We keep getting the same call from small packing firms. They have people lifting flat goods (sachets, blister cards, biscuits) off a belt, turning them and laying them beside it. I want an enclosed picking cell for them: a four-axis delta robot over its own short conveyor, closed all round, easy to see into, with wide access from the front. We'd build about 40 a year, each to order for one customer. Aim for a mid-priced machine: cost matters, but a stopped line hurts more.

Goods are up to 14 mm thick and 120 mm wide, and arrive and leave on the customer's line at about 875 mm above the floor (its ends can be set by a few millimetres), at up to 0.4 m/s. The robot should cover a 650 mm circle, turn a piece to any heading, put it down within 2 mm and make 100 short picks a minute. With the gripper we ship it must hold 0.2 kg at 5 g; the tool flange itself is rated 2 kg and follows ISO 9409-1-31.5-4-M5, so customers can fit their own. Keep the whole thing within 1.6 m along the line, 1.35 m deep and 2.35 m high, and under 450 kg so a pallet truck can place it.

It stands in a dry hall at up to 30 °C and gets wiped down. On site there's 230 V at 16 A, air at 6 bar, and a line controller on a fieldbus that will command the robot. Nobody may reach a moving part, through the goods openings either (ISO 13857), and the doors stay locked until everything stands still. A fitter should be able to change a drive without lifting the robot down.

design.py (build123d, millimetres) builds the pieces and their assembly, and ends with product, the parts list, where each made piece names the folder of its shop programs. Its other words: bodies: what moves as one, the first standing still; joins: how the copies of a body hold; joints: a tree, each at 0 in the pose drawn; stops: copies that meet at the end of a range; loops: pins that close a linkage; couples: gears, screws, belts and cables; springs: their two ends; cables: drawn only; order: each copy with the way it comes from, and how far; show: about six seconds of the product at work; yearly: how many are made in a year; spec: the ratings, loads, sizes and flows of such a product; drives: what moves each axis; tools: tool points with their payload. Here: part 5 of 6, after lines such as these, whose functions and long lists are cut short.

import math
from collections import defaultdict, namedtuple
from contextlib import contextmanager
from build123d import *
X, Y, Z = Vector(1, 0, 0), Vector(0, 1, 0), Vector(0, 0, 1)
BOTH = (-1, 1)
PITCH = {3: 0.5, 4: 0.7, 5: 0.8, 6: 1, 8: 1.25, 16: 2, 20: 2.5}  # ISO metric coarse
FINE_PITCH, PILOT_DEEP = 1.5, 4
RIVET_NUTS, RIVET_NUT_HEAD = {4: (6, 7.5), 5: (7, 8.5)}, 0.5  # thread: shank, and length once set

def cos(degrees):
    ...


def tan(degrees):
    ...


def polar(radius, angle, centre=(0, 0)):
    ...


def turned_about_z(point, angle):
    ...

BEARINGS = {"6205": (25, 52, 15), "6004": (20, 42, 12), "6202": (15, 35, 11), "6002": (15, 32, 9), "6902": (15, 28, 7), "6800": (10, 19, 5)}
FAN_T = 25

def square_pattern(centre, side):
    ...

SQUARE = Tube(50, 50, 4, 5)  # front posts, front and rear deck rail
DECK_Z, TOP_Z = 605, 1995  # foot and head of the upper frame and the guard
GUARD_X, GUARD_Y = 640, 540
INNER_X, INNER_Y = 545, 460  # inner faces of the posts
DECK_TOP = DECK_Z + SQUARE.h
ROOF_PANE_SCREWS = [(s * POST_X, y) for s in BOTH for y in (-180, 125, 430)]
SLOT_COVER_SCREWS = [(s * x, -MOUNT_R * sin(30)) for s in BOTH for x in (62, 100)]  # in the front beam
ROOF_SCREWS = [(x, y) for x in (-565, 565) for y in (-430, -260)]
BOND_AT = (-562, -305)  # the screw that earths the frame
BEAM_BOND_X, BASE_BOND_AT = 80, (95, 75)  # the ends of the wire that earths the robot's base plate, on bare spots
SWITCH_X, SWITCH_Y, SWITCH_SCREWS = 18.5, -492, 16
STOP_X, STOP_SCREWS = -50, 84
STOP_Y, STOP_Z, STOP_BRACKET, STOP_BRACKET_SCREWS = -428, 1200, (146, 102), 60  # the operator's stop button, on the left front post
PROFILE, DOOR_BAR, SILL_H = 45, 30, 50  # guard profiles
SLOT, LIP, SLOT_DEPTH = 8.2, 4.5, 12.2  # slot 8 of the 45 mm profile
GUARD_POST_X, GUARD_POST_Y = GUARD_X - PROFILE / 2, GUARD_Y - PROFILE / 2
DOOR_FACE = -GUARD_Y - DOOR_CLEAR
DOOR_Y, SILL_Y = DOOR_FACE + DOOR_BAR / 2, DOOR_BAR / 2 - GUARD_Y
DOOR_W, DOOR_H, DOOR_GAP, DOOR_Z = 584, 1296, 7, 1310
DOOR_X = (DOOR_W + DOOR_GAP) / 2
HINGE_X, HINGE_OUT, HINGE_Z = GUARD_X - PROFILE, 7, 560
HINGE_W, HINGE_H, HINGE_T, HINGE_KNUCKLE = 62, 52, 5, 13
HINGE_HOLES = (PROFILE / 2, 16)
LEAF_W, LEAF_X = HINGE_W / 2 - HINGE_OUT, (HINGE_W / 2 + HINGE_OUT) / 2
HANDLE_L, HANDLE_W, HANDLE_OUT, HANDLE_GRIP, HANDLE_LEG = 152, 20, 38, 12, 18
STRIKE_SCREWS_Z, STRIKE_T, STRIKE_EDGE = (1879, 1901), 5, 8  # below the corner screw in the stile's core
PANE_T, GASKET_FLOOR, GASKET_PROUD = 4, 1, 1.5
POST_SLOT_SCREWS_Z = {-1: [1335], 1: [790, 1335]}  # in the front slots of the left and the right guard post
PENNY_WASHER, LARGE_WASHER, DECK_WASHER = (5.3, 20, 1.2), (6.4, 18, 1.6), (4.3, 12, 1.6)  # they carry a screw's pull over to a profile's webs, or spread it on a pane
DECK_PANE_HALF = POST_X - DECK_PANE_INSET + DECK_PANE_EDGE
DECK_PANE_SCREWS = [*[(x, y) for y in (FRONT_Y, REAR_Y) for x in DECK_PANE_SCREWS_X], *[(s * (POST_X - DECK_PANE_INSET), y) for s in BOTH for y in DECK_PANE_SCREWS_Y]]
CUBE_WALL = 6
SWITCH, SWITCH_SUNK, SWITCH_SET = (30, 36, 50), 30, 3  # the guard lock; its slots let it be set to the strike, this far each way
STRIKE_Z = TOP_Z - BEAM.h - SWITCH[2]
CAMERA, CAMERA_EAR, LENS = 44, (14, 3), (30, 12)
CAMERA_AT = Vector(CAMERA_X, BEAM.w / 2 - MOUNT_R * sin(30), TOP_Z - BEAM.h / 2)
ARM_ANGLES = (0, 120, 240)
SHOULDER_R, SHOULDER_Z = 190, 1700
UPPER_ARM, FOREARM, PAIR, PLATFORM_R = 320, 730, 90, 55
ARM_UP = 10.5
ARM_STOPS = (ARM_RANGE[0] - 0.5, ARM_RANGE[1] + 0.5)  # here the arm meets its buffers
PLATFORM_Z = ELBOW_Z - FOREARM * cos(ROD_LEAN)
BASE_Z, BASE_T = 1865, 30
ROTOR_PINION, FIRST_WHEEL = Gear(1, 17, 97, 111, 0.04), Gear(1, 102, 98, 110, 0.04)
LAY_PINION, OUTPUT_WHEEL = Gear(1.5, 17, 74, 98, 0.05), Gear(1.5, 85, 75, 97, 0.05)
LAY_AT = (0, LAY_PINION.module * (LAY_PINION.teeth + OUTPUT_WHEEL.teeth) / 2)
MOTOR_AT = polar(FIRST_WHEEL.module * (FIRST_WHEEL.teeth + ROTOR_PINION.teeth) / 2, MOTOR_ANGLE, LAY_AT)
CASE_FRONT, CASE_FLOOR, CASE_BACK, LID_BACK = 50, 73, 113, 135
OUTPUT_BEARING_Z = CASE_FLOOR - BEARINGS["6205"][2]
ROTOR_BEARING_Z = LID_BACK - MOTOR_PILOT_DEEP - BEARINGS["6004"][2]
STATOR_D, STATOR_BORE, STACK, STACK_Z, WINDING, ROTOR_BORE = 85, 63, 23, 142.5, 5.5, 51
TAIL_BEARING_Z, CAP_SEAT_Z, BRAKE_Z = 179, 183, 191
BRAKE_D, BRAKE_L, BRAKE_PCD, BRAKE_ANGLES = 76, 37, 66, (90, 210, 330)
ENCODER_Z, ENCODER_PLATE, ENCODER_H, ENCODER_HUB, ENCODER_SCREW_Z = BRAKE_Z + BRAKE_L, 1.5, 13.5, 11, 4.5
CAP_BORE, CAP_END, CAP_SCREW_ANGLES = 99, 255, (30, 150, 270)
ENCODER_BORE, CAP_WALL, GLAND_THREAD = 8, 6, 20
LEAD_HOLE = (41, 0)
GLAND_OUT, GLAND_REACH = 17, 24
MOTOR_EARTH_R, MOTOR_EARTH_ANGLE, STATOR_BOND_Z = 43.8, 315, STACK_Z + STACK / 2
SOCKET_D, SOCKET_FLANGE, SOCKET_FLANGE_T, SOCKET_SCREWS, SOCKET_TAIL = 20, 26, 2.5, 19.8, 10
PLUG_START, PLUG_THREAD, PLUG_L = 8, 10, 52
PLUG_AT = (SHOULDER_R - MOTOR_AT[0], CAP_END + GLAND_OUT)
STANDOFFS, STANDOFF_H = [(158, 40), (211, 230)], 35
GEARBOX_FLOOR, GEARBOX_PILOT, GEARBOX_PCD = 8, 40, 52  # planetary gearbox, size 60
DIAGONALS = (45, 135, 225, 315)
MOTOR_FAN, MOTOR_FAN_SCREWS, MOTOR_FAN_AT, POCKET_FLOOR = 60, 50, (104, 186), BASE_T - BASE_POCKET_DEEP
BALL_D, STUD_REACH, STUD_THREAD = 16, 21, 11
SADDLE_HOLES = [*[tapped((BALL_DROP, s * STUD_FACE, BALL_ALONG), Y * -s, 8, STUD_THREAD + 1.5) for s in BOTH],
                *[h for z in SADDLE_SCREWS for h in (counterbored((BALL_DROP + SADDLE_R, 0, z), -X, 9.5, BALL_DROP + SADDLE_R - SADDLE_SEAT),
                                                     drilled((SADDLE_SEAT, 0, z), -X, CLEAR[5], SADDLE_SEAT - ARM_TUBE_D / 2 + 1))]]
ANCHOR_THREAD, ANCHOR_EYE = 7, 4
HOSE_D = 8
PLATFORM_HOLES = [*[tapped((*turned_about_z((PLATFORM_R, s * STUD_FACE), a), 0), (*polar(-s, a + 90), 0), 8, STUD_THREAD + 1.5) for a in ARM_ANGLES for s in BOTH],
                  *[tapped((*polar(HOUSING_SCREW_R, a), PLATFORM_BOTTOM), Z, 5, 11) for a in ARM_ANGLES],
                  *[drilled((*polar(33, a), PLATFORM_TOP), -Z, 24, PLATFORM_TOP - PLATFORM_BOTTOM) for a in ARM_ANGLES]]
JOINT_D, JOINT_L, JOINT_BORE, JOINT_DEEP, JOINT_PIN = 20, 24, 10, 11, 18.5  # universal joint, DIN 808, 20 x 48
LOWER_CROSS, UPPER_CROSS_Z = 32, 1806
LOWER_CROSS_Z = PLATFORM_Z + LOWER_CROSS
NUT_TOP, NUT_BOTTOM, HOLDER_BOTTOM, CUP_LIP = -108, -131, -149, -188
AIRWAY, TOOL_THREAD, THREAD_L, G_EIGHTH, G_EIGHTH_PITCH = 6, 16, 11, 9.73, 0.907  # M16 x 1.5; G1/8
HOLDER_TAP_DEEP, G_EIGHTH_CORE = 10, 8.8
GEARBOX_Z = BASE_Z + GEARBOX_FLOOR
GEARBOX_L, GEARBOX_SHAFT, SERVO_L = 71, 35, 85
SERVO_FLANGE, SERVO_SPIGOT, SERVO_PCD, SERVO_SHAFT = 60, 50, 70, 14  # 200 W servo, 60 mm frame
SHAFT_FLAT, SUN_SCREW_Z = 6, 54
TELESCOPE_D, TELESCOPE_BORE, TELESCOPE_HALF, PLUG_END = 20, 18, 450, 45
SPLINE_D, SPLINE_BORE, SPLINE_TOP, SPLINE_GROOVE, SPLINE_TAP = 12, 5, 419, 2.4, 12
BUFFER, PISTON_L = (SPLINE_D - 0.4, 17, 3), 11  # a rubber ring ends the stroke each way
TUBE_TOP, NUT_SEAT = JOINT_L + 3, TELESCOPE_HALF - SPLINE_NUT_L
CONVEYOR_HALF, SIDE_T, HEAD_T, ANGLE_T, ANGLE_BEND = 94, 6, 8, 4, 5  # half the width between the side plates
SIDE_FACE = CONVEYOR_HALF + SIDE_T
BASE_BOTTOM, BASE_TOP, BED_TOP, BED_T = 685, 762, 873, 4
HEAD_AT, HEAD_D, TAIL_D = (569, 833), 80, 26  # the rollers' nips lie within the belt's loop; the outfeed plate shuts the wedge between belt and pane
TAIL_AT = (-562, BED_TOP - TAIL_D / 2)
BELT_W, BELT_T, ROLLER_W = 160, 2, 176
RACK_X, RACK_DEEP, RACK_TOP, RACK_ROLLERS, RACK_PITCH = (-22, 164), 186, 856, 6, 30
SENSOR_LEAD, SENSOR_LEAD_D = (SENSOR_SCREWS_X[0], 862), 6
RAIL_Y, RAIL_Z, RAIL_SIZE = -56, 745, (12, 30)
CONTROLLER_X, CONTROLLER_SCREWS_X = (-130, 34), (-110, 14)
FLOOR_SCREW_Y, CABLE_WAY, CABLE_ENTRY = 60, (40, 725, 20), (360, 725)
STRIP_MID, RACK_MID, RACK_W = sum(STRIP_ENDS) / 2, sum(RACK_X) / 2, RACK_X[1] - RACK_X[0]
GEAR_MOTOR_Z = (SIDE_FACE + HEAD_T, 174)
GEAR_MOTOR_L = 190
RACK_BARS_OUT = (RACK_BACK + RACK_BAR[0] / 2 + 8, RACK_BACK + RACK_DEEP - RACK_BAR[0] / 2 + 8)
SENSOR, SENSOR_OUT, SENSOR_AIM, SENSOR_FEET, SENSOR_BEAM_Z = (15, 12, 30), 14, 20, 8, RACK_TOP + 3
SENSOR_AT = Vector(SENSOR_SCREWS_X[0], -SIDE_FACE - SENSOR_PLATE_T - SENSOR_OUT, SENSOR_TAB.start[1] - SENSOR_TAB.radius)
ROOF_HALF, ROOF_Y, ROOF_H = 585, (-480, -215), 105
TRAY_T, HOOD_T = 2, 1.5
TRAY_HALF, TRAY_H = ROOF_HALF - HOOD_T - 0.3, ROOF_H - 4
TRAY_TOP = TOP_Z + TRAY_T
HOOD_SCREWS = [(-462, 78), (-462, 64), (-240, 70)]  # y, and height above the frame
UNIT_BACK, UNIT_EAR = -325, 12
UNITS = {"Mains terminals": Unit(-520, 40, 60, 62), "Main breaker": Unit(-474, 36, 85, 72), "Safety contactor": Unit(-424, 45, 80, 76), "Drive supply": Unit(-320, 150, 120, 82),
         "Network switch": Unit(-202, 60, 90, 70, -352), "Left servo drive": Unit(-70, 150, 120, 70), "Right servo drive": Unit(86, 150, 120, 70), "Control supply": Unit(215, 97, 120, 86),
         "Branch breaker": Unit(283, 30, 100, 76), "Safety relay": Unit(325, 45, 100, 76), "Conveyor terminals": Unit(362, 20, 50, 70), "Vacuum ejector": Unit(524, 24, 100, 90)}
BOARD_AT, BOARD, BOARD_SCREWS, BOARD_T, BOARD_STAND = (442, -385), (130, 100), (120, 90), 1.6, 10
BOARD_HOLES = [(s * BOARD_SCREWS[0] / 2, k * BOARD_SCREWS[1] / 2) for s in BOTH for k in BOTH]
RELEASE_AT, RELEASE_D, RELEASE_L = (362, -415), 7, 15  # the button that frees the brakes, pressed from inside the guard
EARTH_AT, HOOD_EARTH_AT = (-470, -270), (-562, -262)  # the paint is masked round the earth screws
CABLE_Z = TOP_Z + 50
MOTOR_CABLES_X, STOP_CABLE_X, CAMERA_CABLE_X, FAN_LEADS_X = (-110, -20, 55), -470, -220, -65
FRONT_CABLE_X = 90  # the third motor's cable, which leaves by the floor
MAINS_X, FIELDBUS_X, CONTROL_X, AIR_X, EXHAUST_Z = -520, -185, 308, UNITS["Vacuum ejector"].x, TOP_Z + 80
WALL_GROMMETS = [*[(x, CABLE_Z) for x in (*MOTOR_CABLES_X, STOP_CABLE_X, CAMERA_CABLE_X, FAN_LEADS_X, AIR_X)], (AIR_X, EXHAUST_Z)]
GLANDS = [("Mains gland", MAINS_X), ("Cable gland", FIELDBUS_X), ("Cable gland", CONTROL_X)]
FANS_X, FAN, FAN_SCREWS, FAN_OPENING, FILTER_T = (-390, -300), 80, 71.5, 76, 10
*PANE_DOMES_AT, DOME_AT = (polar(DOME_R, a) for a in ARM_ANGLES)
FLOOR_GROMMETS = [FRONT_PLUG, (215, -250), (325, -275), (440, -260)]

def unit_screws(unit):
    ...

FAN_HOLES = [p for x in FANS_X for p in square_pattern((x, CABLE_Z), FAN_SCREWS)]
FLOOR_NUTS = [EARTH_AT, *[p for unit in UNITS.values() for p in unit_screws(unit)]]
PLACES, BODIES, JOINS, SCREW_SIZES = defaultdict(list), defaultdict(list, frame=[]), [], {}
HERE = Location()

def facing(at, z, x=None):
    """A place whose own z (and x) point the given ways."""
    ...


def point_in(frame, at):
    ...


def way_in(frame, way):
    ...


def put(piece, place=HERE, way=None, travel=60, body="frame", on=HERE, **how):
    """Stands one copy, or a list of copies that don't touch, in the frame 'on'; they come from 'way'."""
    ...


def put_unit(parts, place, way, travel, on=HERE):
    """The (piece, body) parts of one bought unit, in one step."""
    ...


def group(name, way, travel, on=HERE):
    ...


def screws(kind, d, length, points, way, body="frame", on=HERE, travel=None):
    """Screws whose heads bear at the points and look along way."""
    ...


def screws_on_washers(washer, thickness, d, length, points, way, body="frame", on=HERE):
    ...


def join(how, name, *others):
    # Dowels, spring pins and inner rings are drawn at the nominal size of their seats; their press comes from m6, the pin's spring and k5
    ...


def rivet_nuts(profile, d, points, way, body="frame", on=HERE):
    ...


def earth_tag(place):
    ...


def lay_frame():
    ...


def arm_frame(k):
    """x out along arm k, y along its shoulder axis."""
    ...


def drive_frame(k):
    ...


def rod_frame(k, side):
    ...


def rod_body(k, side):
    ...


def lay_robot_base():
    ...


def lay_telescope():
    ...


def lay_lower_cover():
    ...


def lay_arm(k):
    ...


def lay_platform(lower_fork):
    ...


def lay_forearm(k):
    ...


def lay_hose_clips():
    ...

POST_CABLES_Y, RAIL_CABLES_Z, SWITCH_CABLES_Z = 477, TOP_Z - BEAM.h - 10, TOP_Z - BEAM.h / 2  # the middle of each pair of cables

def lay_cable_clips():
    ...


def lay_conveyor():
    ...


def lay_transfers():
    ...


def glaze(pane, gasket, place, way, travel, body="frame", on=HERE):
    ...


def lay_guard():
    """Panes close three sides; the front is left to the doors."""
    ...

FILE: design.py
def lay_door(side):
    body, on = "left door" if side < 0 else "right door", Pos(side * DOOR_X, DOOR_Y, DOOR_Z)
    half_w, half_h = (DOOR_W - DOOR_BAR) / 2, (DOOR_H - DOOR_BAR) / 2
    put("Door switch", Pos(side * SWITCH_X, SWITCH_Y, STRIKE_Z), -Z, 30)
    screws("Button", 4, 25, [(side * SWITCH_X, SWITCH_Y + k * SWITCH_SCREWS / 2, STRIKE_Z + SWITCH_SUNK) for k in BOTH], -Z, travel=60)
    hinges = [Pos(side * HINGE_X, DOOR_FACE - HINGE_OUT, DOOR_Z + s * HINGE_Z) * Rot(0, 90 - 90 * side, 0) for s in BOTH]
    post_screws = [(side * GUARD_POST_X, DOOR_Z + s * HINGE_Z + k * HINGE_HOLES[1]) for s in BOTH for k in BOTH]
    for x, z in sorted(post_screws + [(side * GUARD_POST_X, z) for z in POST_SLOT_SCREWS_Z[side]]):
        put("Slot nut", facing((x, LIP - GUARD_Y, z), -Y, Z), Z, TOP_Z - z + 20)
    screws("Button", 5, 10, [(side * GUARD_POST_X, -GUARD_Y, z) for z in POST_SLOT_SCREWS_Z[side]], -Y)
    put("Hinge packer", [hinge * facing((LEAF_X, HINGE_OUT, 0), Y, X) for hinge in hinges], -Y, 20)

    def cubes(sz):
        for sx in BOTH:
            corner = Pos(sx * half_w, 0, sz * half_h)
            put("Corner cube", corner * Rot(0, {(-1, -1): 0, (-1, 1): 90, (1, 1): 180, (1, -1): 270}[sx, sz], 0), X * sx, 20, body, on)
            screws("Button", 6, 20, [corner.position - X * sx * (DOOR_BAR / 2 - CUBE_WALL)], X * sx, body, on)

    def corner_screws(sz):
        screws("Button", 6, 20, [(sx * half_w, 0, sz * (half_h - DOOR_BAR / 2 + CUBE_WALL)) for sx in BOTH], Z * sz, body, on)

    with group(body, -Y, 80):
        put("Door rail", Pos(0, 0, -half_h), body=body, on=on)
        cubes(-1)
        stile = put("Hinge stile", Pos(side * half_w, 0) * Rot(0, -90 * side, 0), Z, 20, body, on)
        rivet_nuts(stile, 5, [(x - side * PROFILE, DOOR_FACE, z) for x, z in post_screws], -Y, body)
        stile = put("Left handle stile" if side < 0 else "Right handle stile", Pos(-side * half_w, 0) * Rot(0, 90 * side, 0), Z, 20, body, on)
        rivet_nuts(stile, 4, [(-side * half_w, DOOR_BAR / 2, z - DOOR_Z) for z in STRIKE_SCREWS_Z], Y, body, on)
        corner_screws(-1)
        glaze("Door pane", "Door gasket", Rot(90, 0, 0), Z, DOOR_H, body, on)
        put("Door rail", Pos(0, 0, half_h) * Rot(0, 180, 0), Z, 20, body, on)
        cubes(1)
        corner_screws(1)
        put("Door handle", facing((-side * half_w - HANDLE_W / 2, -DOOR_BAR / 2, 0), X, Z), -Y, 20, body, on)
        screws_on_washers("Large washer", LARGE_WASHER[2], 6, 40, [(-side * half_w, DOOR_BAR / 2, s * (HANDLE_L - HANDLE_LEG) / 2) for s in BOTH], Y, body, on)
        put("Door strike", Pos(-side * half_w, DOOR_BAR / 2, STRIKE_Z - DOOR_Z), Y, 20, body, on)
        screws("Countersunk", 4, 12, [(-side * half_w, DOOR_BAR / 2 + STRIKE_T, z - DOOR_Z) for z in STRIKE_SCREWS_Z], Y, body, on)
        for hinge in hinges:
            put_unit([("Hinge post leaf", "frame"), ("Hinge door leaf", body)], hinge, -Y, 20)
        screws("Button", 5, 12, [(x - side * PROFILE, DOOR_FACE - HINGE_T, z) for x, z in post_screws], -Y, body)
    screws("Button", 5, 20, [(x, DOOR_FACE - HINGE_T, z) for x, z in post_screws], -Y)


def lay_roof():
    inside_wall, board, hood_top = ROOF_Y[1] - TRAY_T, Pos(*BOARD_AT, TRAY_TOP), TOP_Z + ROOF_H

    with group("roof box", Z, 60):
        tray = put("Roof tray", Pos(0, 0, TOP_Z))
        join("weld", tray, put("Tray dome", Pos(*DOME_AT, TRAY_TOP), Z, 110))
        join("press", tray, *put("Clinch nut", [facing((*p, TOP_Z), -Z) for p in FLOOR_NUTS], -Z, 10))
        for s in BOTH:
            join("press", tray, *put("Clinch nut", [facing((s * (TRAY_HALF - TRAY_T), y, TOP_Z + h), X * -s) for y, h in HOOD_SCREWS], X * -s, 10))
        join("press", tray, *put("Clinch standoff", [Pos(*p, -TRAY_T) for p in BOARD_HOLES], -Z, 20, on=board))
        put("Release button", facing((*RELEASE_AT, TRAY_TOP), -Z), Z, 20)
        put("Button nut", facing((*RELEASE_AT, TOP_Z), -Z), -Z, 20)
        join("snap", tray, *put("Grommet", [Pos(*p, TRAY_TOP) for p in FLOOR_GROMMETS], Z, 20))
        join("snap", tray, *put("Grommet", [facing((x, ROOF_Y[1], z), Y) for x, z in WALL_GROMMETS], Y, 20))
        for name, x in GLANDS:
            put(name, facing((x, ROOF_Y[1], CABLE_Z), Y), Y, 20)
            put("Gland nut", facing((x, inside_wall, CABLE_Z), -Y), -Y, 20)
        put("Fan", [facing((x, inside_wall, CABLE_Z), -Y) for x in FANS_X], -Y, 20)
        put("Fan filter", [facing((x, ROOF_Y[1], CABLE_Z), Y) for x in FANS_X], Y, 20)
        screws("Button", 4, 20, [(x, ROOF_Y[1] + FILTER_T, z) for x, z in FAN_HOLES], Y)
        for name, unit in UNITS.items():
            put(name, Pos(unit.x, unit.back, TRAY_TOP), Z, 110)
        earth_tag(facing((*EARTH_AT, TRAY_TOP), Z, X))
        screws("Button", 4, 8, [(*EARTH_AT, TRAY_TOP + 1.5), *[(*p, TRAY_TOP + 2) for unit in UNITS.values() for p in unit_screws(unit)]], Z)
        put("Interface board", Pos(0, 0, BOARD_STAND), Z, 110, on=board)
        screws("Button", 3, 8, [(*p, BOARD_STAND + BOARD_T) for p in BOARD_HOLES], Z, on=board)
    screws("Button", 6, 10, [(*p, TRAY_TOP) for p in ROOF_SCREWS], Z)
    earth_tag(facing((*BOND_AT, TRAY_TOP), Z, -Y))
    screws("Button", 4, 12, [(*BOND_AT, TRAY_TOP + 1.5)], Z)
    with group("hood", Z, 110):
        hood, under = put("Roof hood", Pos(0, 0, hood_top - HOOD_T)), facing((*HOOD_EARTH_AT, hood_top - HOOD_T), -Z, Y)
        join("press", hood, put("Clinch stud", Pos(0, 0, -HOOD_T), -Z, 20, on=under))
        earth_tag(under)
        put("Nut M4", Pos(0, 0, 1.5), Z, 20, on=under)
    for s in BOTH:
        screws("Button", 4, 8, [(s * ROOF_HALF, y, TOP_Z + h) for y, h in HOOD_SCREWS], X * s)


def close_deck_and_roof():
    under = DECK_Z - PANE_T
    put("Deck pane", Pos(0, 0, under), [(41, 0, -12), -Y * 1100], turn={"at": [-DECK_PANE_HALF, 0, under], "axis": [0, 1, 0], "angle": 22})
    for way in (-Y, Y, -X, X):
        row = [Vector(*at, under) for at in DECK_PANE_SCREWS if Vector(at).dot(way) > INNER_Y]
        put("Deck washer", [facing(at, -Z) for at in row], [-Z * 50, way * 150])
        screws("Button", 4, 12, [at - Z * DECK_WASHER[2] for at in row], -Z, travel=50)
    with group("roof pane", [Y * 2, Z * 10, Y * 800], 0):
        join("glue", put("Roof pane", Pos(0, 0, TOP_Z)), *put("Pane dome", [Pos(*at, TOP_Z + PANE_T) for at in PANE_DOMES_AT], Z, 20))
    screws_on_washers("Penny washer", PENNY_WASHER[2], 5, 12, [(*at, TOP_Z + PANE_T) for at in ROOF_PANE_SCREWS], Z)
    for s in BOTH:
        put("Slot cover", Pos(0, 0, TOP_Z + PANE_T * (1.5 - 0.5 * s)) * Rot(0, 90 - 90 * s, 0), X * s)
    screws_on_washers("Penny washer", PENNY_WASHER[2], 5, 16, [(*at, TOP_Z + 2 * PANE_T) for at in SLOT_COVER_SCREWS], Z)


def lay_out():
    lay_frame()
    lay_robot_base()
    lower_fork = lay_telescope()
    lay_lower_cover()
    for k in (1, 2, 3):
        lay_arm(k)
    lay_platform(lower_fork)
    for k in (1, 2, 3):
        lay_forearm(k)
    lay_hose_clips()
    lay_conveyor()
    lay_transfers()
    lay_guard()
    for side in BOTH:
        lay_door(side)
    lay_cable_clips()
    lay_roof()
    close_deck_and_roof()


# ======================================================================== the product
S235, STAINLESS, SHAFT_STEEL, POM = "mild steel S235", "stainless steel 304", "alloy steel 42CrMo4", "acetal (POM)"
AL, AL_HARD, AL_SHEET, AL_PROFILE = "aluminium 6061-T6", "aluminium 7075-T6", "aluminium 5052-H32", "aluminium 6063-T6"
WHITE, BLACK_PLASTIC, DULL_STEEL = "#d9d9d8 paint", "black plastic", "#85878b steel"
BRIGHT, SATIN, PALE, GREY, BLACK, BLUE = (f"{colour} anodised aluminium" for colour in ("#c4c4c6", "#cdd0da", "#d2d3d3", "#66686c", "#141518", "#1670c0"))
FOOT = "levelling foot M20 x 100, base 100, stainless, rubber pad, 1500 kg"
FRAMELESS = "frameless torque motor 85 x 23, bore 51, 2.4 N m, 230 V, 4.2 A, 750 W"
BRAKE = "spring-applied brake 2 N m, 24 V, bore 10, 76 x 37, flange"
ENCODER = "multi-turn absolute kit encoder, 17 bit, bore 8, hub with set screw"
GEARBOX = "planetary gearbox, size 60, 5 to 1, 16 N m, backlash 5 arcmin, input hub with set screw"
SERVO = "servo motor 200 W, 230 V, 1.6 A, 0.64 N m, 60 mm frame, with absolute encoder"
UNIVERSAL = "universal joint DIN 808, 20 x 48, bore 10, with sealed needle bearings"
SPLINE = "ball spline 12 x 405, hollow hardened shaft with turned and drilled end, preloaded sealed nut 21 x 35, 16 N m, food-grade grease"
CUP = "bellows suction cup 42 mm, 2.5 folds, silicone, G1/8 male with sealing ring, 46 N"
CONTROLLER = "brushless motor speed controller 24 V 12 A, with fieldbus port"
GEAR_MOTOR = "right-angle hollow-shaft gear motor 24 V 90 W, 120 rpm, 6 N m, with encoder"
HINGE = "hinge for aluminium profile, 62 x 52"
STOP = "emergency stop button in its box, two NC contacts"
HIGH_TENSILE = ("Cap screw M6x30", "Cap screw M8x35", "Cap screw M16x70")  # class 12.9, for arm hubs, gear cases and the robot's mount; the other screws are A2-70
DRIVE = "dual-axis servo drive 320 V DC, 2 x 6 A, 18 A peak, with safe torque off"


def made(name, material, finish, *threads):
    return {"folder": name.lower().replace(" ", "_").replace("-", "_"), "material": material, "finish": finish, **({"threads": list(threads)} if threads else {})}


def bought(name, material, finish, grams, *threads):
    return {"bought": name, "material": material, "finish": finish, "grams": grams, **({"threads": list(threads)} if threads else {})}


def thread(male, d, z0, z1, at=(0, 0), pitch=None):
    return {"male": male, "d": d, "pitch": pitch or PITCH[d], "from": [*at, z0], "to": [*at, z1]}


def side_thread(d, z, outer, inner):
    return {"male": False, "d": d, "pitch": PITCH[d], "from": [outer, 0, z], "to": [inner, 0, z]}


def springy(spec):
    return {**spec, "flexible": True}


def stud_threads(holes):
    return [{"male": False, "d": 8, "pitch": PITCH[8], "from": list(h.at), "to": list(h.at + h.way * h.depth)} for h in holes if h.kind == "tap" and h.d == 8]


def piece_list():
    pieces = {name: made(name, *spec) for name, spec in {
        "Leg": (S235, WHITE),
        "Low rail": (S235, WHITE),
        "Low side rail": (S235, WHITE),
        "Front post": (S235, WHITE),
        "Rear post": (S235, WHITE),
        "Front deck rail": (S235, WHITE),
        "Rear deck rail": (S235, WHITE),
        "Side deck rail": (S235, WHITE),
        "Front top rail": (S235, WHITE),
        "Rear rail": (S235, WHITE),
        "Left top rail": (S235, WHITE),
        "Right top rail": (S235, WHITE),
        "Front beam": (S235, WHITE),
        "Rear beam": (S235, WHITE),
        "Bracket arm": (S235, WHITE),
        "Front brace": (S235, WHITE),
        "Side brace": (S235, WHITE),
        "Rear brace": (S235, WHITE),
        "Foot plate": (S235, WHITE),
        "Leg plate": (S235, WHITE),
        "Front post cap": (S235, WHITE),
        "Rear post cap": (S235, WHITE),
        "Bracket cap": (S235, WHITE),
        "Stop bracket": (S235, WHITE),
        "Robot pad": (S235, WHITE),
        "Bumper": (POM, BLACK_PLASTIC),
        "Base plate": (AL, BLACK),
        "Gear case": (AL, BRIGHT),
        "Gear lid": (AL, BRIGHT),
        "Stop buffer": ("TPU", "#b5651d plastic"),
        "Stop plate": ("wear steel 450 HB", "steel"),
        "Output shaft": (SHAFT_STEEL, "blackened steel"),
        "Output wheel": (SHAFT_STEEL, "steel"),
        "First wheel": (SHAFT_STEEL, "steel"),
        "Layshaft": (SHAFT_STEEL, "steel"),
        "Rotor shaft": (SHAFT_STEEL, "steel"),
        "Motor housing": (AL, BLACK),
        "Motor cap": (AL, BLACK, thread(False, GLAND_THREAD, CAP_END - CAP_WALL, CAP_END, pitch=FINE_PITCH)),
        "Cover post": (AL, BRIGHT),
        "Top cover": ("ABS", "#e9ebee plastic"),
        "Cover hatch": (AL_SHEET, "#e9ebee paint"),
        "Lower cover": ("ABS", "#e9ebee plastic"),
        "Drive coupling": (SHAFT_STEEL, "blackened steel"),
        "Tube plug": (SHAFT_STEEL, "blackened steel"),
        "Telescope tube": (AL, BLACK),
        "Nut housing": (AL, BLACK),
        "Guide piston": (POM, "white plastic"),
        "Arm hub": (AL, GREY),
        "Hub cap": (POM, BLACK_PLASTIC),
        "Arm tube": (AL, BLACK),
        "Elbow plug": (AL, BLACK),
        "Elbow saddle": (AL, "#2b2d30 anodised aluminium", *stud_threads(SADDLE_HOLES)),
        "Ball stud": ("stainless steel 303", "stainless steel", thread(True, 8, -2, -STUD_THREAD)),
        "Ball cup": (AL_HARD, BLACK),
        "Cup liner": (POM, BLACK_PLASTIC),
        "Rod spring": ("spring steel", "blackened steel"),
        "Platform": (AL, BLACK, *stud_threads(PLATFORM_HOLES)),
        "Spindle housing": (AL, BLACK),
        "Tool spindle": (SHAFT_STEEL, "#66686c steel"),
        "Tool stem": (AL, BRIGHT, thread(True, TOOL_THREAD, NUT_TOP - 3, NUT_TOP - THREAD_L, pitch=FINE_PITCH)),
        "Inlet collar": (AL, BLUE),
        "Coupling nut": (AL, BLUE, thread(False, TOOL_THREAD, NUT_BOTTOM, NUT_TOP, pitch=FINE_PITCH)),
        "Cup holder": (AL, BRIGHT, thread(True, TOOL_THREAD, NUT_BOTTOM + 3, NUT_BOTTOM + THREAD_L, pitch=FINE_PITCH), thread(False, G_EIGHTH, HOLDER_BOTTOM, HOLDER_BOTTOM + HOLDER_TAP_DEEP, pitch=G_EIGHTH_PITCH)),
        "Conveyor pad": (AL, PALE),
        "Front base angle": (AL_SHEET, PALE),
        "Rear base angle": (AL_SHEET, PALE),
        "End deck": (AL_SHEET, PALE),
        "Bulkhead": (AL, PALE),
        "Conveyor floor": (AL_SHEET, PALE),
        "Controller rail": (AL, BLACK),
        "Front side plate": (AL_SHEET, PALE),
        "Rear side plate": (AL_SHEET, PALE),
        "Bed bar": (AL, PALE),
        "Stay bar": (AL, PALE),
        "Slider bed": (STAINLESS, "stainless steel"),
        "Tail roller": (AL, BRIGHT),
        "Tail axle": ("stainless steel 303", "stainless steel"),
        "Tail plate": (STAINLESS, "#8b867e steel"),
        "Infeed plate": ("PC", "clear"),
        "Infeed bar": ("PC", "clear"),
        "Infeed arm": ("PC", "clear"),
        "Infeed roof": ("PC", "clear"),
        "Outfeed plate": ("PC", "clear"),
        "Tunnel cheek": ("PC", "clear"),
        "Tunnel roof": ("PC", "clear"),
        "Head shaft": ("stainless steel 303", "stainless steel"),
        "Head drum": (AL, BRIGHT),
        "Head plate": (AL_SHEET, GREY),
        "Bearing boss": ("stainless steel 303", "stainless steel"),
        "Rear bearing boss": ("stainless steel 303", "stainless steel"),
        "Edge strip": (POM, BLACK_PLASTIC),
        "Front edge strip": (POM, BLACK_PLASTIC),
        "Guide plate": (STAINLESS, DULL_STEEL),
        "Guide bar": (POM, BLACK_PLASTIC),
        "Guide riser": (POM, BLACK_PLASTIC),
        "Hold-down riser": (POM, BLACK_PLASTIC),
        "Hold-down plate": (STAINLESS, DULL_STEEL),
        "Clamp block": (AL, GREY),
        "Sensor plate": (AL_SHEET, PALE),
        "Sensor strap": (STAINLESS, DULL_STEEL),
        "Rack bar": (POM, BLACK_PLASTIC),
        "Rack roller": (POM, BLACK_PLASTIC),
        "Left gusset": (STAINLESS, DULL_STEEL),
        "Right gusset": (STAINLESS, DULL_STEEL),
        "Guard post": (AL_PROFILE, SATIN),
        "Guard side rail": (AL_PROFILE, SATIN),
        "Guard sill": (AL_PROFILE, SATIN),
        "Guard lintel": (AL_PROFILE, SATIN),
        "Guard rear rail": (AL_PROFILE, SATIN),
        "Door rail": (AL_PROFILE, SATIN),
        "Hinge stile": (AL_PROFILE, SATIN),
        "Left handle stile": (AL_PROFILE, SATIN),
        "Right handle stile": (AL_PROFILE, SATIN),
        "Side pane": ("PC", "clear"),
        "Right side pane": ("PC", "clear"),
        "Door pane": ("PC", "clear"),
        "Rear pane": ("PC", "clear"),
        "Door handle": (AL, SATIN),
        "Hinge packer": (AL_SHEET, SATIN),
        "Roof tray": ("steel DC01", WHITE),
        "Tray dome": (S235, WHITE),
        "Roof hood": ("steel DC01", WHITE),
        "Interface board": ("FR4", "green"),
        "Deck pane": ("PC", "clear"),
        "Roof pane": ("PC", "clear"),
        "Slot cover": ("PC", "clear"),
        "Pane dome": ("PC", "clear"),
    }.items()}
    pieces.update({
        "Levelling foot": bought(FOOT, "stainless steel 304", "stainless steel", 1200, thread(True, 20, 40, 140)),
        "Foot rubber": bought(FOOT, "rubber", "black rubber", 70),
        "Lock nut": {"bought": "ISO4035 M20"},
        "Motor stator": bought(FRAMELESS, "laminated silicon steel", "steel", 291),
        "Motor windings": bought(FRAMELESS, "copper, potted", "copper", 170),
        "Motor rotor": bought(FRAMELESS, "steel ring with neodymium magnets", "nickel", 191),
        "Brake": bought(BRAKE, S235, "zinc steel", 764),
        "Brake disc": bought(BRAKE, "steel hub, aluminium disc with linings", "black linings", 53),
        "Encoder": bought(ENCODER, "aluminium", BLACK_PLASTIC, 45),
        "Encoder hub": bought(ENCODER, "aluminium", "aluminium", 6, side_thread(3, ENCODER_SCREW_Z, 8, 4)),
        "Shaft seal": bought("rotary shaft seal 30 x 47 x 7, type A, nbr", "rubber", "black rubber", 16),
        "End cap": bought("sealing end cap 26 x 6.5, nbr on a steel insert", "rubber", "black rubber", 5),
        "Output shim": bought("shim ring DIN 988 30 x 42 x 0.5", "spring steel", "steel", 2.6),
        "Layshaft shim": bought("shim ring DIN 988 25 x 35 x 0.5", "spring steel", "steel", 1.8),
        "Rotor spring": springy(bought("wave spring washer for bearing 6002, 32 bore, three waves, wire 3.4 x 0.4, 3.8 free, 90 N at 2", "spring steel", "blackened steel", 1)),
        "Motor fan": bought("fan 60 x 25, 24 V 2 W", "PBT", BLACK_PLASTIC, 60),
        "Motor gland": bought("elbow cable gland M20 x 1.5, for screened cable", "brass", "nickel", 70, thread(True, GLAND_THREAD, 0, -CAP_WALL, pitch=FINE_PITCH)),
        "Motor socket": bought("hybrid motor socket with square flange, keyed, leading earth contact, 630 V 15 A", "zinc", "nickel", 45, thread(True, SOCKET_D, PLUG_START, PLUG_START + PLUG_THREAD, pitch=1)),
        "Motor plug": bought("hybrid motor plug, keyed, 630 V 15 A, with coupling ring", "zinc", "nickel", 80, thread(False, SOCKET_D, 0, PLUG_THREAD, pitch=1)),
        "Key 8x7x20": bought("parallel key DIN 6885 A 8 x 7 x 20", "steel C45", "steel", 8),
        "Key 6x6x25": bought("parallel key DIN 6885 A 6 x 6 x 25", "steel C45", "steel", 7),
        "Key 5x5x12": bought("parallel key DIN 6885 A 5 x 5 x 12", "steel C45", "steel", 2),
        "Key 3x3x10": bought("parallel key DIN 6885 A 3 x 3 x 10", "steel C45", "steel", 0.7),
        "Dowel 4x16": {"bought": "ISO2338 4x16"},
        "Dowel 5x12": {"bought": "ISO2338 5x12"},
        "Dowel 5x16": {"bought": "ISO2338 5x16"},
        "Dowel 6x20": {"bought": "ISO2338 6x20"},
        "Stop pin": bought("hardened dowel pin ISO 8734 16 x 40, m6", "bearing steel 100Cr6", "steel", 62),
        "Spring pin 4x20": bought("spring pin ISO 8752 4 x 20", "spring steel", "blackened steel", 1.3),
        "Standoff M5x35": bought("hexagon standoff M5 x 35, male-female", "steel", "zinc steel", 14, thread(True, 5, 0, -8), thread(False, 5, STANDOFF_H, STANDOFF_H - 10)),
        "Hose sleeve": bought("rubber hose sleeve for a 14 mm hole", "rubber", "black rubber", 4),
        "Gearbox": bought(GEARBOX, "steel", "steel", 700, *[thread(False, 5, *ends, polar(pcd / 2, a)) for a in DIAGONALS for pcd, ends in ((GEARBOX_PCD, (0, 10)), (SERVO_PCD, (GEARBOX_L, GEARBOX_L - 12)))]),
        "Gearbox output": bought(GEARBOX, "steel", "steel", 170),
        "Gearbox input": bought(GEARBOX, "steel", "steel", 70, side_thread(6, SUN_SCREW_Z, 14, 7)),
        "Servo motor": bought(SERVO, "aluminium", "black paint", 680),
        "Servo shaft": bought(SERVO, "steel", "steel", 200),
        "Joint fork": bought(UNIVERSAL, "steel", "steel", 26),
        "Joint cross": bought(UNIVERSAL, "steel", "steel", 9),
        "Spline shaft": bought(SPLINE, "bearing steel 100Cr6", "blackened steel", 285, thread(False, 6, SPLINE_TOP, SPLINE_TOP - SPLINE_TAP)),
        "Spline nut": bought(SPLINE, "bearing steel 100Cr6", "steel", 55),
        "Telescope buffer": bought("rubber buffer ring 11.6 x 17 x 3, nbr", "rubber NBR", "black rubber", 0.4),
        "Piston sleeve": bought("steel spacer sleeve 6.4 x 8 x 4.5", "mild steel", "zinc steel", 0.6),
        "Cap O-ring": {"bought": "ORING 52x1.5"},
        "Forearm rod": bought("carbon fibre tube 12 x 10, cut to 622", "carbon fibre", BLACK_PLASTIC, 33),
        "Spring anchor": bought("anchor post for tension springs, M4 x 14, with eye", "stainless steel 303", "blackened steel", 1.1, thread(True, 4, 0, -ANCHOR_THREAD)),
        "Rod hose clip": springy(bought("hose clip with strap, 8 mm hose on 12 mm tube", "PA6", BLACK_PLASTIC, 1)),
        "Arm hose clip": springy(bought("hose clip with strap, 8 mm hose on 56 mm tube", "PA6", BLACK_PLASTIC, 3)),
        "Circlip": bought("shaft circlip DIN 471 15 x 1, groove 14.3 x 1.1", "spring steel", "blackened spring steel", 0.718),
        "Bore circlip": bought("bore circlip DIN 472 42 x 1.75, groove 44.5 x 1.85", "spring steel", "blackened spring steel", 5.434),
        "O-ring": {"bought": "ORING 17.5x1.5"},
        "Hose nipple": bought("barbed hose nipple M5 for 8 mm hose, thread coated with sealant", "brass", "nickel", 5, thread(True, 5, 0, -4)),
        "Flat seal": bought("flat sealing washer 9 x 13.5 x 1.25, nbr", "rubber NBR", "black rubber", 0.1),
        "Cup fitting": bought(CUP, "brass", "nickel", 12, thread(True, G_EIGHTH, 0, 7.5, pitch=G_EIGHTH_PITCH)),
        "Suction cup": bought(CUP, "silicone rubber", "#7d828b rubber", 11),
        "Cable sleeve": bought("rubber cable sleeve for a 20 mm hole, 12 long", "rubber", "black rubber", 4),
        "Speed controller": bought(CONTROLLER, "ABS", BLACK_PLASTIC, 190, *[{"male": False, "d": 4, "pitch": 0.7, "from": [x, 0, 0], "to": [x, -10, 0]} for x in CONTROLLER_SCREWS_X]),
        "Controller terminals": bought(CONTROLLER, "PA6", "#4f6678 plastic", 20),
        "Belt": springy(bought("endless polyurethane conveyor belt 160 x 2, food grade", "TPU", "#1679b4 plastic", 900)),
        "Gear motor": bought(GEAR_MOTOR, "aluminium", "#2b2d30 paint", 2200),
        "Gear motor shaft": bought(GEAR_MOTOR, "steel", "steel", 330),
        "Lead sleeve": bought("rubber cable sleeve for a 6 mm hole, 9 long", "rubber", "black rubber", 0.3),
        "Photo sensor": bought("laser photoelectric sensor 24 V, PNP, background suppression to 400 mm, two M3 inserts", "ABS", BLACK_PLASTIC, 15, *[thread(False, 3, 0, 8, (s * SENSOR_FEET / 2, 0)) for s in BOTH]),
        "Side gasket": bought("glazing gasket for slot 8 and 5 mm panes, 4.6 m", "rubber EPDM", "black rubber", 280),
        "Door gasket": bought("glazing gasket for slot 8 and 4 mm panes, 3.6 m", "rubber EPDM", "black rubber", 200),
        "Corner cube": bought("corner cube for 30 mm profile", "aluminium", "#b9bbc1 paint", 55),
        "Hinge post leaf": bought(HINGE, "zinc", "#cfd0d4 paint", 70),
        "Hinge door leaf": bought(HINGE, "zinc", "#cfd0d4 paint", 55),
        **{f"Rivet nut M{d}": bought(f"blind rivet nut M{d}, small countersunk head", "mild steel", "zinc steel", 0.3 * d, thread(False, d, 0, -length)) for d, (_, length) in RIVET_NUTS.items()},
        "Slot nut": bought("T-slot nut for profile, slot 8, M5, steel", "mild steel", "zinc steel", 13, thread(False, 5, 1.2, -6.4)),
        "Penny washer": bought("large or penny washer M5, 20 x 1.2, zinc steel", "mild steel", "zinc steel", 2.8),
        "Large washer": bought("large or penny washer ISO7093 M6, 18 x 1.6, zinc steel", "mild steel", "zinc steel", 2.8),
        "Deck washer": bought("heavy washer DIN7349 M4, 12 x 1.6, zinc steel", "mild steel", "zinc steel", 1.2),
        "Cable clip": bought("self-adhesive cable clip 20 x 12, for two cables to 6 mm", "PA6", "white plastic", 1),
        "Door switch": bought("coded safety door switch 24 V, two channels, with monitored magnetic guard lock, 500 N", "PBT", "dark grey plastic", 180),
        "Door strike": bought("coded armature plate for the safety door switch", "steel", "dark grey plastic", 45),
        "Camera": bought("camera with lens and ring light, 5 W, power and data on one network cable", "aluminium", "black paint", 180),
        "Stop box": bought(STOP, "ABS", "yellow plastic", 130),
        "Stop button": bought(STOP, "ABS", "red plastic", 30),
        "Main breaker": bought("miniature circuit breaker 230 V 16 A, two poles", "PA6", "light grey plastic", 240),
        "Safety contactor": bought("safety contactor 230 V 25 A, coil 24 V", "PA6", "dark grey plastic", 400),
        "Mains terminals": bought("mains terminal block 230 V: line, neutral and 6 protective earth ways, 4 mm2", "PA6", "grey plastic", 110),
        "Drive supply": bought("enclosed power supply 230 V to 320 V DC 3000 W, 9000 W peak, with link capacitors, braking chopper and resistor", "aluminium", "aluminium", 2400),
        "Network switch": bought("fieldbus network hub 24 V, 5 ports, one with power for a camera", "aluminium", "dark grey paint", 350),
        "Left servo drive": bought(DRIVE, "aluminium", "orange paint", 1100),
        "Right servo drive": bought(DRIVE, "aluminium", "orange paint", 1100),
        "Control supply": bought("enclosed power supply 230 V to 24 V 480 W", "aluminium", "aluminium", 1300),
        "Branch breaker": bought("electronic circuit breaker 24 V, eight channels, each set from 1 to 10 A", "PA6", "light grey plastic", 180),
        "Safety relay": bought("safety relay 24 V, two channels, 16 A contacts, with stop delay, standstill monitor, guard lock outputs and reset input", "PA6", "yellow plastic", 320),
        "Conveyor terminals": bought("terminal block, 6 ways, 2.5 mm2", "PA6", "grey plastic", 60),
        "Vacuum ejector": bought("compact vacuum ejector with 24 V suction and blow-off valves, filter, vacuum switch and exhaust port, 6 bar", "PA6", "dark grey plastic", 260),
        "Clinch standoff": {"bought": "STANDOFF M3x12"},
        "Clinch nut": {"bought": "CLINCH M4"},
        "Clinch stud": {"bought": "STUD M4x12"},
        "Nut M6": {"bought": "ISO4032 M6"},
        "Nut M4": {"bought": "ISO4032 M4"},
        "Release button": bought("momentary panel push button 24 V 3 A, bush M7 x 0.75", "brass", "nickel", 4, thread(True, RELEASE_D, 0, 7, pitch=0.75)),
        "Button nut": bought("panel nut M7 x 0.75", "brass", "nickel", 0.7, thread(False, RELEASE_D, 0, 1.8, pitch=0.75)),
        "Fan": bought("fan 80 x 25, 24 V 4 W, 70 m3/h", "PBT", BLACK_PLASTIC, 90, *[thread(False, 4, 0, FAN_T, at) for at in square_pattern((0, 0), FAN_SCREWS)]),
        "Fan filter": bought("finger guard with filter mat for an 80 mm fan", "ABS", BLACK_PLASTIC, 25),
        "Conveyor grommet": springy(bought("push-in rubber grommet for a 20 mm hole, bore 13, 4 mm panel", "rubber", "black rubber", 3)),
        "Grommet": springy(bought("push-in rubber grommet for a 20 mm hole, bore 13, 2 mm panel", "rubber", "black rubber", 3)),
        "Mains gland": bought("cable gland M20 x 1.5", "PA6", "grey plastic", 10, thread(True, 20, 0, -10, pitch=FINE_PITCH)),
        "Cable gland": bought("cable gland M20 x 1.5, for cables of 4 to 8", "PA6", "grey plastic", 10, thread(True, 20, 0, -10, pitch=FINE_PITCH)),
        "Gland nut": bought("lock nut for cable gland M20 x 1.5", "PA6", "grey plastic", 2, thread(False, 20, 0, 6, pitch=FINE_PITCH)),
        "Toothed washer": bought("toothed lock washer DIN 6797 A 4.3", "spring steel", "zinc steel", 0.1),
        "Earth tag": bought("ring terminal M4, 2.5 mm2", "copper", "tin", 1),
    })
    pieces.update({name: {"bought": f"{standard} M{d}x{length}", "finish": "blackened steel" if name in HIGH_TENSILE else "stainless steel"} for name, (standard, d, length) in SCREW_SIZES.items()})
    pieces.update({f"Bearing {size} {ring}": {"bought": f"BEARING {size}", **({"finish": "blackened steel"} if ring == "outer" else {})} for size in BEARINGS for ring in ("inner", "outer")})
    return {name: spec for name, spec in pieces.items() if PLACES[name]}


def hinge(name, on, moves, frame, at, axis, **more):
    return {"name": name, "type": "hinge", "on": on, "moves": moves, "at": point_in(frame, at), "axis": way_in(frame, axis), **more}


def arm_joints(k):
    drive = drive_frame(k)
    return [hinge(f"shoulder {k}", "frame", f"arm {k}", drive, (0, 0, OUTPUT_BEARING_Z), Z, range=[a + ARM_UP for a in ARM_STOPS]),
            hinge(f"layshaft {k}", "frame", f"layshaft {k}", drive, (*LAY_AT, CASE_FLOOR), Z),
            hinge(f"rotor {k}", "frame", f"rotor {k}", drive, (*MOTOR_AT, ROTOR_BEARING_Z), Z),
            *[{**hinge(f"elbow {rod_body(k, s)[4:]}", f"arm {k}", rod_body(k, s), rod_frame(k, s), (0, 0, FOREARM), Y), "type": "ball"} for s in BOTH]]


DOOR_OPEN = 175
TELESCOPE_NOW = UPPER_CROSS_Z - LOWER_CROSS_Z
TELESCOPE_RANGE = [TELESCOPE_HALF + JOINT_L + BUFFER[2] - TELESCOPE_NOW, NUT_SEAT + SPLINE_TOP - BUFFER[2] - TELESCOPE_NOW]  # 477 to 831 between the crosses; the working space needs 800

def joint_list():
    top, bottom = (0, 0, UPPER_CROSS_Z), (0, 0, LOWER_CROSS_Z)
    return [*[joint for k in (1, 2, 3) for joint in arm_joints(k)],
            {**hinge("wrist 1a", rod_body(1, -1), "platform", rod_frame(1, -1), (0, 0, 0), Y), "type": "ball"},
            hinge("axis 4", "frame", "drive", HERE, (0, 0, GEARBOX_Z), Z, range=[-135, 225]),  # half a turn each way from where the hose lies straight
            hinge("rotor 4", "frame", "rotor 4", HERE, (0, 0, GEARBOX_Z + GEARBOX_L), Z),
            hinge("upper cross x", "drive", "upper cross", HERE, top, X),
            hinge("upper cross y", "upper cross", "telescope", HERE, top, Y),
            {**hinge("telescope", "telescope", "spline", HERE, (0, 0, UPPER_CROSS_Z - TELESCOPE_HALF), -Z, range=TELESCOPE_RANGE), "type": "slide"},
            hinge("lower cross y", "spline", "lower cross", HERE, bottom, Y),
            hinge("spindle", "platform", "tool", HERE, (0, 0, PLATFORM_Z), Z),
            hinge("belt", "frame", "head roller", HERE, (HEAD_AT[0], 0, HEAD_AT[1]), Y),
            hinge("tail roller", "frame", "tail roller", HERE, (TAIL_AT[0], 0, TAIL_AT[1]), Y),
            *[hinge(door, "frame", door, HERE, (s * HINGE_X, DOOR_FACE - HINGE_OUT, DOOR_Z), Z * s, range=[0, DOOR_OPEN]) for s, door in zip(BOTH, ("left door", "right door"))]]


def loop_list():
    wrists = [{"type": "ball", "between": [rod_body(k, s), "platform"], "at": point_in(rod_frame(k, s), (0, 0, 0)), "axis": way_in(rod_frame(k, s), Y)} for k in (1, 2, 3) for s in BOTH]
    trunnions = [{"between": ["lower cross", "tool"], "at": [s * (JOINT_D / 2 - 2), 0, LOWER_CROSS_Z], "axis": [1, 0, 0]} for s in BOTH]
    return wrists[1:] + trunnions


def couple_list():
    gears = [couple for k in (1, 2, 3) for couple in (
        {"follows": f"layshaft {k}", "drive": f"shoulder {k}", "ratio": -OUTPUT_WHEEL.teeth / LAY_PINION.teeth, "between": [f"Layshaft-{k}", f"Output wheel-{k}"]},
        {"follows": f"rotor {k}", "drive": f"layshaft {k}", "ratio": -FIRST_WHEEL.teeth / ROTOR_PINION.teeth, "between": [f"Rotor shaft-{k}", f"First wheel-{k}"]})]
    return [*gears, {"follows": "rotor 4", "drive": "axis 4", "ratio": 5, "between": ["Gearbox input-1", "Gearbox output-1"], "unit": True},
            {"follows": "tail roller", "drive": "belt", "between": ["Tail roller-1", "Head drum-1"], "belt": "Belt-1"}]


def reach(x, y, z, turn=0, **more):
    """The drives' angles that bring the cup's lip to that point."""
    move = {"axis 4": turn, **more}
    for k, angle in enumerate(ARM_ANGLES, 1):
        r, t = turned_about_z((x, y), -angle)
        out, down = r + PLATFORM_R - SHOULDER_R, SHOULDER_Z - z + CUP_LIP
        span = math.hypot(out, down)
        lean = math.atan2(down, out) - math.acos((UPPER_ARM ** 2 + span ** 2 + t ** 2 - FOREARM ** 2) / (2 * UPPER_ARM * span))
        move[f"shoulder {k}"] = round(math.degrees(lean) + ARM_UP, 1)
    return move


def show_list():
    belt_top, rack = BED_TOP + BELT_T, (RACK_MID, -SIDE_FACE - sum(RACK_BARS_OUT) / 2)
    path, goods, lifted = [], 6, belt_top + 110
    for x, turn, shift in ((-260, 180, -40), (270, -90, 40)):
        pick, place = (x, 0), (rack[0] + shift, rack[1])
        path += [(*pick, lifted, 0), (*pick, belt_top + goods, 0), (*pick, lifted, 0), (*place, lifted, turn), (*place, RACK_TOP + goods, turn), (*place, lifted, turn)]
    path.append((0, 0, PLATFORM_Z + CUP_LIP, 0))
    return [{"move": reach(*point, belt=120 * k), "seconds": 0.65 if k % 3 == 1 else 0.35} for k, point in enumerate(path, 1)]


BEND = 3.2  # a cable's bend radius in diameters
POWER, SIGNAL, MOTOR_LEAD, EARTH, BLUE_HOSE = "black rubber", "#c9cacc plastic", "#c9cacc rubber", "#7fb532 plastic", "#2f8fd6 plastic"


def laid(d, corners, body="frame", on=HERE):
    """The points of a cable that runs straight from corner to corner and bends round each."""
    corners = [Vector(corner) for corner in corners]
    ways = [(b - a).normalized() for a, b in zip(corners, corners[1:])]
    points = [(corners[0], ways[0])]
    for corner, before, after in zip(corners[1:], ways, ways[1:]):
        back = BEND * d * tan(before.get_angle(after) / 2)
        points += [(corner - before * back, before), (corner + after * back, after)]
    return [[body, point_in(on, at), way_in(on, way)] for at, way in [*points, (corners[-1], ways[-1])]]


def cable(d, finish, corners, on=HERE):
    return {"d": d, "finish": finish, "through": laid(d, corners, on=on)}


def link(d, finish, first, second, z, lane):
    """From one unit's terminals to another's, along a lane in the roof box; each end is (unit, x from its middle)."""
    ends = [(BOARD_AT[0] + x, BOARD_AT[1] + BOARD[1] / 2 - 2) if name == "board" else (UNITS[name].x + x, UNITS[name].back) for name, x in (first, second)]
    return cable(d, finish, [(*ends[0], z), (ends[0][0], lane, z), (ends[1][0], lane, z), (*ends[1], z)])


BOARD_TERMINALS = {"safe": -51, "supply": -40.5, "commands": -20, "brakes": 4, "left drive": 22, "valve": 43}
BOARD_RELEASE = (-48, -30)  # the upright header for the release button
RED, BLUE_WIRE, YELLOW, NETWORK = "red plastic", "blue plastic", "yellow plastic", "#7a4fa0 plastic"


def from_the_line(d, finish, x, z=CABLE_Z, back=UNIT_BACK):
    return cable(d, finish, [(x, ROOF_Y[1] + 60, z), (x, back, z)])


def roof_cables():
    low, board = TRAY_TOP + 9, TRAY_TOP + BOARD_STAND + BOARD_T + 4
    header, on_tray, on_hood = (BOARD_AT[0] + BOARD_RELEASE[0], BOARD_AT[1] + BOARD_RELEASE[1]), TRAY_TOP + 1.6, TOP_Z + ROOF_H - HOOD_T - 1.6
    slack = [(BOND_AT[1] + 14, on_tray), (-276, on_tray), (-276, CABLE_Z), (-455, CABLE_Z), (-455, on_hood), (HOOD_EARTH_AT[1] - 14, on_hood)]  # enough to lift the hood off and lay it down
    bar, branches, terminal = UNITS["Mains terminals"].x, UNITS["Branch breaker"].x, BOARD_TERMINALS
    return [from_the_line(10, POWER, MAINS_X), from_the_line(6, NETWORK, FIELDBUS_X, back=UNITS["Network switch"].back), from_the_line(6, YELLOW, CONTROL_X), from_the_line(HOSE_D, BLUE_HOSE, AIR_X), from_the_line(HOSE_D, POWER, AIR_X, EXHAUST_Z),
            cable(3, EARTH, [(bar - 12, UNIT_BACK, low + 6), (bar - 12, EARTH_AT[1], low + 6), (bar + 5, EARTH_AT[1], low + 6), (bar + 22, EARTH_AT[1], on_tray), (EARTH_AT[0] - 14, EARTH_AT[1], on_tray)]),
            cable(3, EARTH, [(BOND_AT[0], y, z) for y, z in slack]),
            link(3, EARTH, ("Mains terminals", 6), ("Drive supply", -50), low + 24, -305), link(3, EARTH, ("Mains terminals", 14), ("Control supply", -44), low + 18, -279),
            link(6, POWER, ("Main breaker", 0), ("Safety contactor", -10), low + 12, -302), link(5, POWER, ("Main breaker", 8), ("Control supply", -36), low + 29, -286),
            link(6, POWER, ("Mains terminals", -2), ("Main breaker", -8), low + 12, -302), link(6, POWER, ("Safety contactor", 10), ("Drive supply", -55), low + 12, -302),
            link(8, RED, ("Drive supply", 62), ("Left servo drive", -62), low + 14, -297), link(8, RED, ("Drive supply", 40), ("Right servo drive", -66), low + 14, -286),
            link(7, BLUE_WIRE, ("Control supply", 12), ("Branch breaker", -8), low, -297),
            link(4, BLUE_WIRE, ("Branch breaker", -11), ("Right servo drive", 40), low + 14, -310), link(4, BLUE_WIRE, ("Branch breaker", -11), ("Left servo drive", 20), low + 22, -304),
            link(3, BLUE_WIRE, ("Branch breaker", -5), ("Network switch", 10), low + 22, -296), link(6, BLUE_WIRE, ("Branch breaker", -5), ("Safety relay", -8), low + 47, -304),
            link(4, BLUE_WIRE, ("Branch breaker", 8), ("Safety relay", -5), low, -310),
            link(4, BLUE_WIRE, ("Branch breaker", 11), ("board", terminal["supply"]), board, -305), link(4, YELLOW, ("Safety relay", 14), ("board", terminal["safe"]), board, -311),
            *[cable(3, POWER, [(branches + 5 * k, UNIT_BACK, low + 22), (branches + 5 * k, 5 * k - 288, low + 22), (x + 37, 5 * k - 288, low + 22), (x + 37, ROOF_Y[1] - TRAY_T - FAN_T, low + 22)]) for k, x in enumerate(FANS_X)],
            link(4, YELLOW, ("Safety relay", -14), ("Safety contactor", 0), low + 62, -280), link(4, YELLOW, ("Safety relay", -6), ("Right servo drive", 20), low + 55, -310),
            link(4, YELLOW, ("Safety relay", 2), ("Left servo drive", 66), low + 55, -300), link(5, BLUE_WIRE, ("Safety relay", 6), ("Conveyor terminals", 4), low + 16, -307),
            link(5, NETWORK, ("Network switch", 24), ("Left servo drive", -60), low + 49, -307), link(5, NETWORK, ("Left servo drive", 60), ("Right servo drive", -50), low + 28, -307),
            link(5, NETWORK, ("Network switch", 0), ("Conveyor terminals", 0), low + 49, -292),
            link(5, SIGNAL, ("Right servo drive", 52), ("board", terminal["commands"]), board, -298), link(5, SIGNAL, ("Right servo drive", 28), ("board", terminal["brakes"]), board, -291),
            link(5, SIGNAL, ("Left servo drive", 40), ("board", terminal["left drive"]), board, -284),
            link(5, SIGNAL, ("board", terminal["valve"]), ("Vacuum ejector", -6), board, -307),
            cable(3, SIGNAL, [(RELEASE_AT[0] + 2, RELEASE_AT[1], TRAY_TOP + RELEASE_L), (RELEASE_AT[0] + 2, RELEASE_AT[1], CABLE_Z), (*header, CABLE_Z), (*header, board)])]


def motor_cables():
    plug_z, servo_z = BASE_Z + BASE_T + PLUG_START + PLUG_L, GEARBOX_Z + GEARBOX_L + SERVO_L - 15
    on_base, rise, on_beam = BASE_Z + BASE_T + 1.6, (40, 14), (CAMERA_AT.Y + 1.6, CAMERA_AT.Z)
    tag = polar(13, MOTOR_EARTH_ANGLE + 90, polar(MOTOR_EARTH_R, MOTOR_EARTH_ANGLE))
    cables = [cable(9, MOTOR_LEAD, [(MOTOR_CABLES_X[1], UNIT_BACK, CABLE_Z), (MOTOR_CABLES_X[1], -170, CABLE_Z), (0, -110, servo_z), (0, -42, servo_z)]),
              cable(3, EARTH, [(BASE_BOND_AT[0], BASE_BOND_AT[1] - 14, on_base), (BASE_BOND_AT[0], rise[1], on_base), (*rise, on_base), (*rise, CAMERA_AT.Z), (rise[0], *on_beam), (BEAM_BOND_X - 14, *on_beam)])]
    for k, x, shift in ((1, MOTOR_CABLES_X[2], 0), (2, MOTOR_CABLES_X[0], -3.2), (3, FRONT_CABLE_X, 3.2)):
        plug, on, over = turned_about_z(PLUG_AT, ARM_ANGLES[k - 1]), drive_frame(k) * Pos(*MOTOR_AT), ENCODER_Z + ENCODER_H + 4.5
        fan, past_gearbox = (MOTOR_FAN_AT[0] - 14, MOTOR_FAN_AT[1] - MOTOR_FAN / 2), polar(44, 60)
        fan_lead = [point_in(arm_frame(k), (*p, BASE_Z + BASE_T + 2)) for p in (fan, (fan[0], fan[1] - 30), past_gearbox)]
        cables += [cable(11, MOTOR_LEAD, [(x, UNIT_BACK, CABLE_Z), (x, min(plug[1], -150), CABLE_Z), (*plug, CABLE_Z), (*plug, plug_z)]),
                   cable(11, MOTOR_LEAD, [(*plug, BASE_Z + BASE_T - SOCKET_TAIL), (*plug, SHOULDER_Z + MOTOR_AT[1] + GLAND_REACH)]),
                   cable(2, EARTH, [(2.2, -4, CAP_END + 10), (2.2, -4, over), (0.65 * tag[0], 0.65 * tag[1], over), (*tag, over - 16), (*tag, BRAKE_Z + 1.5)], on),
                   cable(4, POWER, [(-2.5, 0, CAP_END + 10), (-2.5, 0, over), (28, 0, over), (LEAD_HOLE[0], 0, over - 13), (LEAD_HOLE[0], 0, CAP_SEAT_Z), (38, 0, STACK_Z + STACK + WINDING)], on),
                   cable(2, BLUE_WIRE, [(1, 3.5, CAP_END + 10), (1, 3.5, over), (1, 30, over), (1, 46, over - 16), (1, 46, ENCODER_Z - 13), (1, BRAKE_D / 2, ENCODER_Z - 13)], on),
                   *[cable(2, colour, [(*at, CAP_END + 10), (*at, ENCODER_Z + ENCODER_H)], on) for colour, at in ((RED, (-1, -4.8)), (SIGNAL, (-4, -3.8)))],  # the encoder's supply and data pairs
                   cable(3, POWER, [*fan_lead, (*fan_lead[-1][:2], CABLE_Z + shift), (FAN_LEADS_X, -150, CABLE_Z + shift), (FAN_LEADS_X, UNIT_BACK, CABLE_Z + shift)])]
    return cables


def cell_cables():
    relay, deck, stop_z = UNITS["Safety relay"].x, DECK_TOP + 7, DECK_Z + SQUARE.h / 2
    switches, others = FLOOR_GROMMETS[2:]

    def up_the_post(y, shift, x, z):
        """Up the inner side of the right rear post and under the top rail to a terminal in the roof box."""
        inside, rail, grommet = INNER_X - 4, RAIL_CABLES_Z + shift, (others[0], others[1] + shift)
        return [(inside, y, deck), (inside, y, rail), (inside, grommet[1], rail), (*grommet, rail), (*grommet, z), (x, grommet[1], z), (x, UNIT_BACK, z)]

    def through_the_bulkhead(shift, z):
        way_y, way_z, terminals = CABLE_WAY[0] + shift, CABLE_WAY[1], (RAIL_Y - 20 + shift, z)
        return [(CONTROLLER_X[1] + 16, *terminals), (90, *terminals), (140 - shift, terminals[0], way_z - 8), (200 - shift, way_y, way_z), (CABLE_ENTRY[0] - shift, way_y, way_z), (CABLE_ENTRY[0] - shift, SIDE_FACE + 48 + shift, way_z)]

    def from_the_switch(side):
        x, y, z, entry, out = side * SWITCH_X, 4 - INNER_Y, SWITCH_CABLES_Z - 3 * side, switches[0] + 3 * side, STRIKE_Z + SWITCH[2] / 2
        return [(x, SWITCH_Y + SWITCH[1] / 2, out), (x, y, out), (x, y, z), (entry, y, z), (entry, switches[1], z), (entry, switches[1], CABLE_Z), (entry, UNIT_BACK, CABLE_Z)]

    def from_the_front_stop():
        """Up the guard post's outer slot and over the top of the guard."""
        beside, slot, y, top, lane = -GUARD_X - 17, 8 - GUARD_X, -GUARD_POST_Y, TOP_Z + 10, CABLE_Z + 21
        return [(beside, STOP_Y - 34, STOP_Z), (beside, y, STOP_Z), (beside, y, STOP_Z + 50), (slot, y, STOP_Z + 100), (slot, y, top), (slot, -145, top), (-560, -145, top), (-510, -145, CABLE_Z),
                (STOP_CABLE_X, -145, CABLE_Z), (STOP_CABLE_X, -250, CABLE_Z), (STOP_CABLE_X + 40, -250, lane), (relay + 18, -250, lane), (relay + 18, UNIT_BACK, lane)]

    pair = 3.1  # half the distance of two cables that share a grommet
    motor_end, camera = (HEAD_AT[0] - GEAR_MOTOR_L, GEAR_MOTOR_Z[1] - 26, HEAD_AT[1] - 8), CAMERA_AT + Vector(0, CAMERA / 2, CAMERA - CAMERA_EAR[0] / 2)
    lead_x, lead_y, terminal = SENSOR_LEAD[0], 3 - CONVEYOR_HALF, CONTROLLER_X[1] + 8
    return [*[cable(5, SIGNAL, from_the_switch(side)) for side in BOTH], cable(5, SIGNAL, from_the_front_stop()),
            cable(5, SIGNAL, [(STOP_X + 34, GUARD_Y + 14, stop_z), (20, GUARD_Y + 14, stop_z), (70, GUARD_Y + 4, stop_z), (410, GUARD_Y + 4, stop_z), (460, GUARD_Y + 14, deck), (500, GUARD_Y + 14, deck),
                              (500, POST_CABLES_Y + 5, deck), *up_the_post(POST_CABLES_Y + 5, pair, relay + 14, CABLE_Z - 12)]),
            cable(6, POWER, [*through_the_bulkhead(-pair, RAIL_Z - 12), (CABLE_ENTRY[0] + pair, SIDE_FACE + 44, deck), (INNER_X - 4, SIDE_FACE + 44, deck),
                             *up_the_post(POST_CABLES_Y - 5, -pair, UNITS["Conveyor terminals"].x, CABLE_Z)]),
            cable(6, POWER, [*through_the_bulkhead(pair, RAIL_Z - 2), (CABLE_ENTRY[0] - pair, *motor_end[1:]), motor_end]),
            cable(6, NETWORK, [camera, (camera.X, camera.Y, CABLE_Z), (camera.X, -130, CABLE_Z), (CAMERA_CABLE_X, -130, CABLE_Z), (CAMERA_CABLE_X, UNITS["Network switch"].back, CABLE_Z)]),
            cable(3, POWER, [(lead_x, SENSOR_AT.Y + SENSOR[1] / 2 / cos(SENSOR_AIM), SENSOR_LEAD[1]), (lead_x, -81, SENSOR_LEAD[1]), (lead_x, lead_y, 838), (lead_x, lead_y, 778),
                             (terminal - 50, lead_y, 778), (terminal, -84, 778), (terminal, -84, RAIL_Z + 12)])]
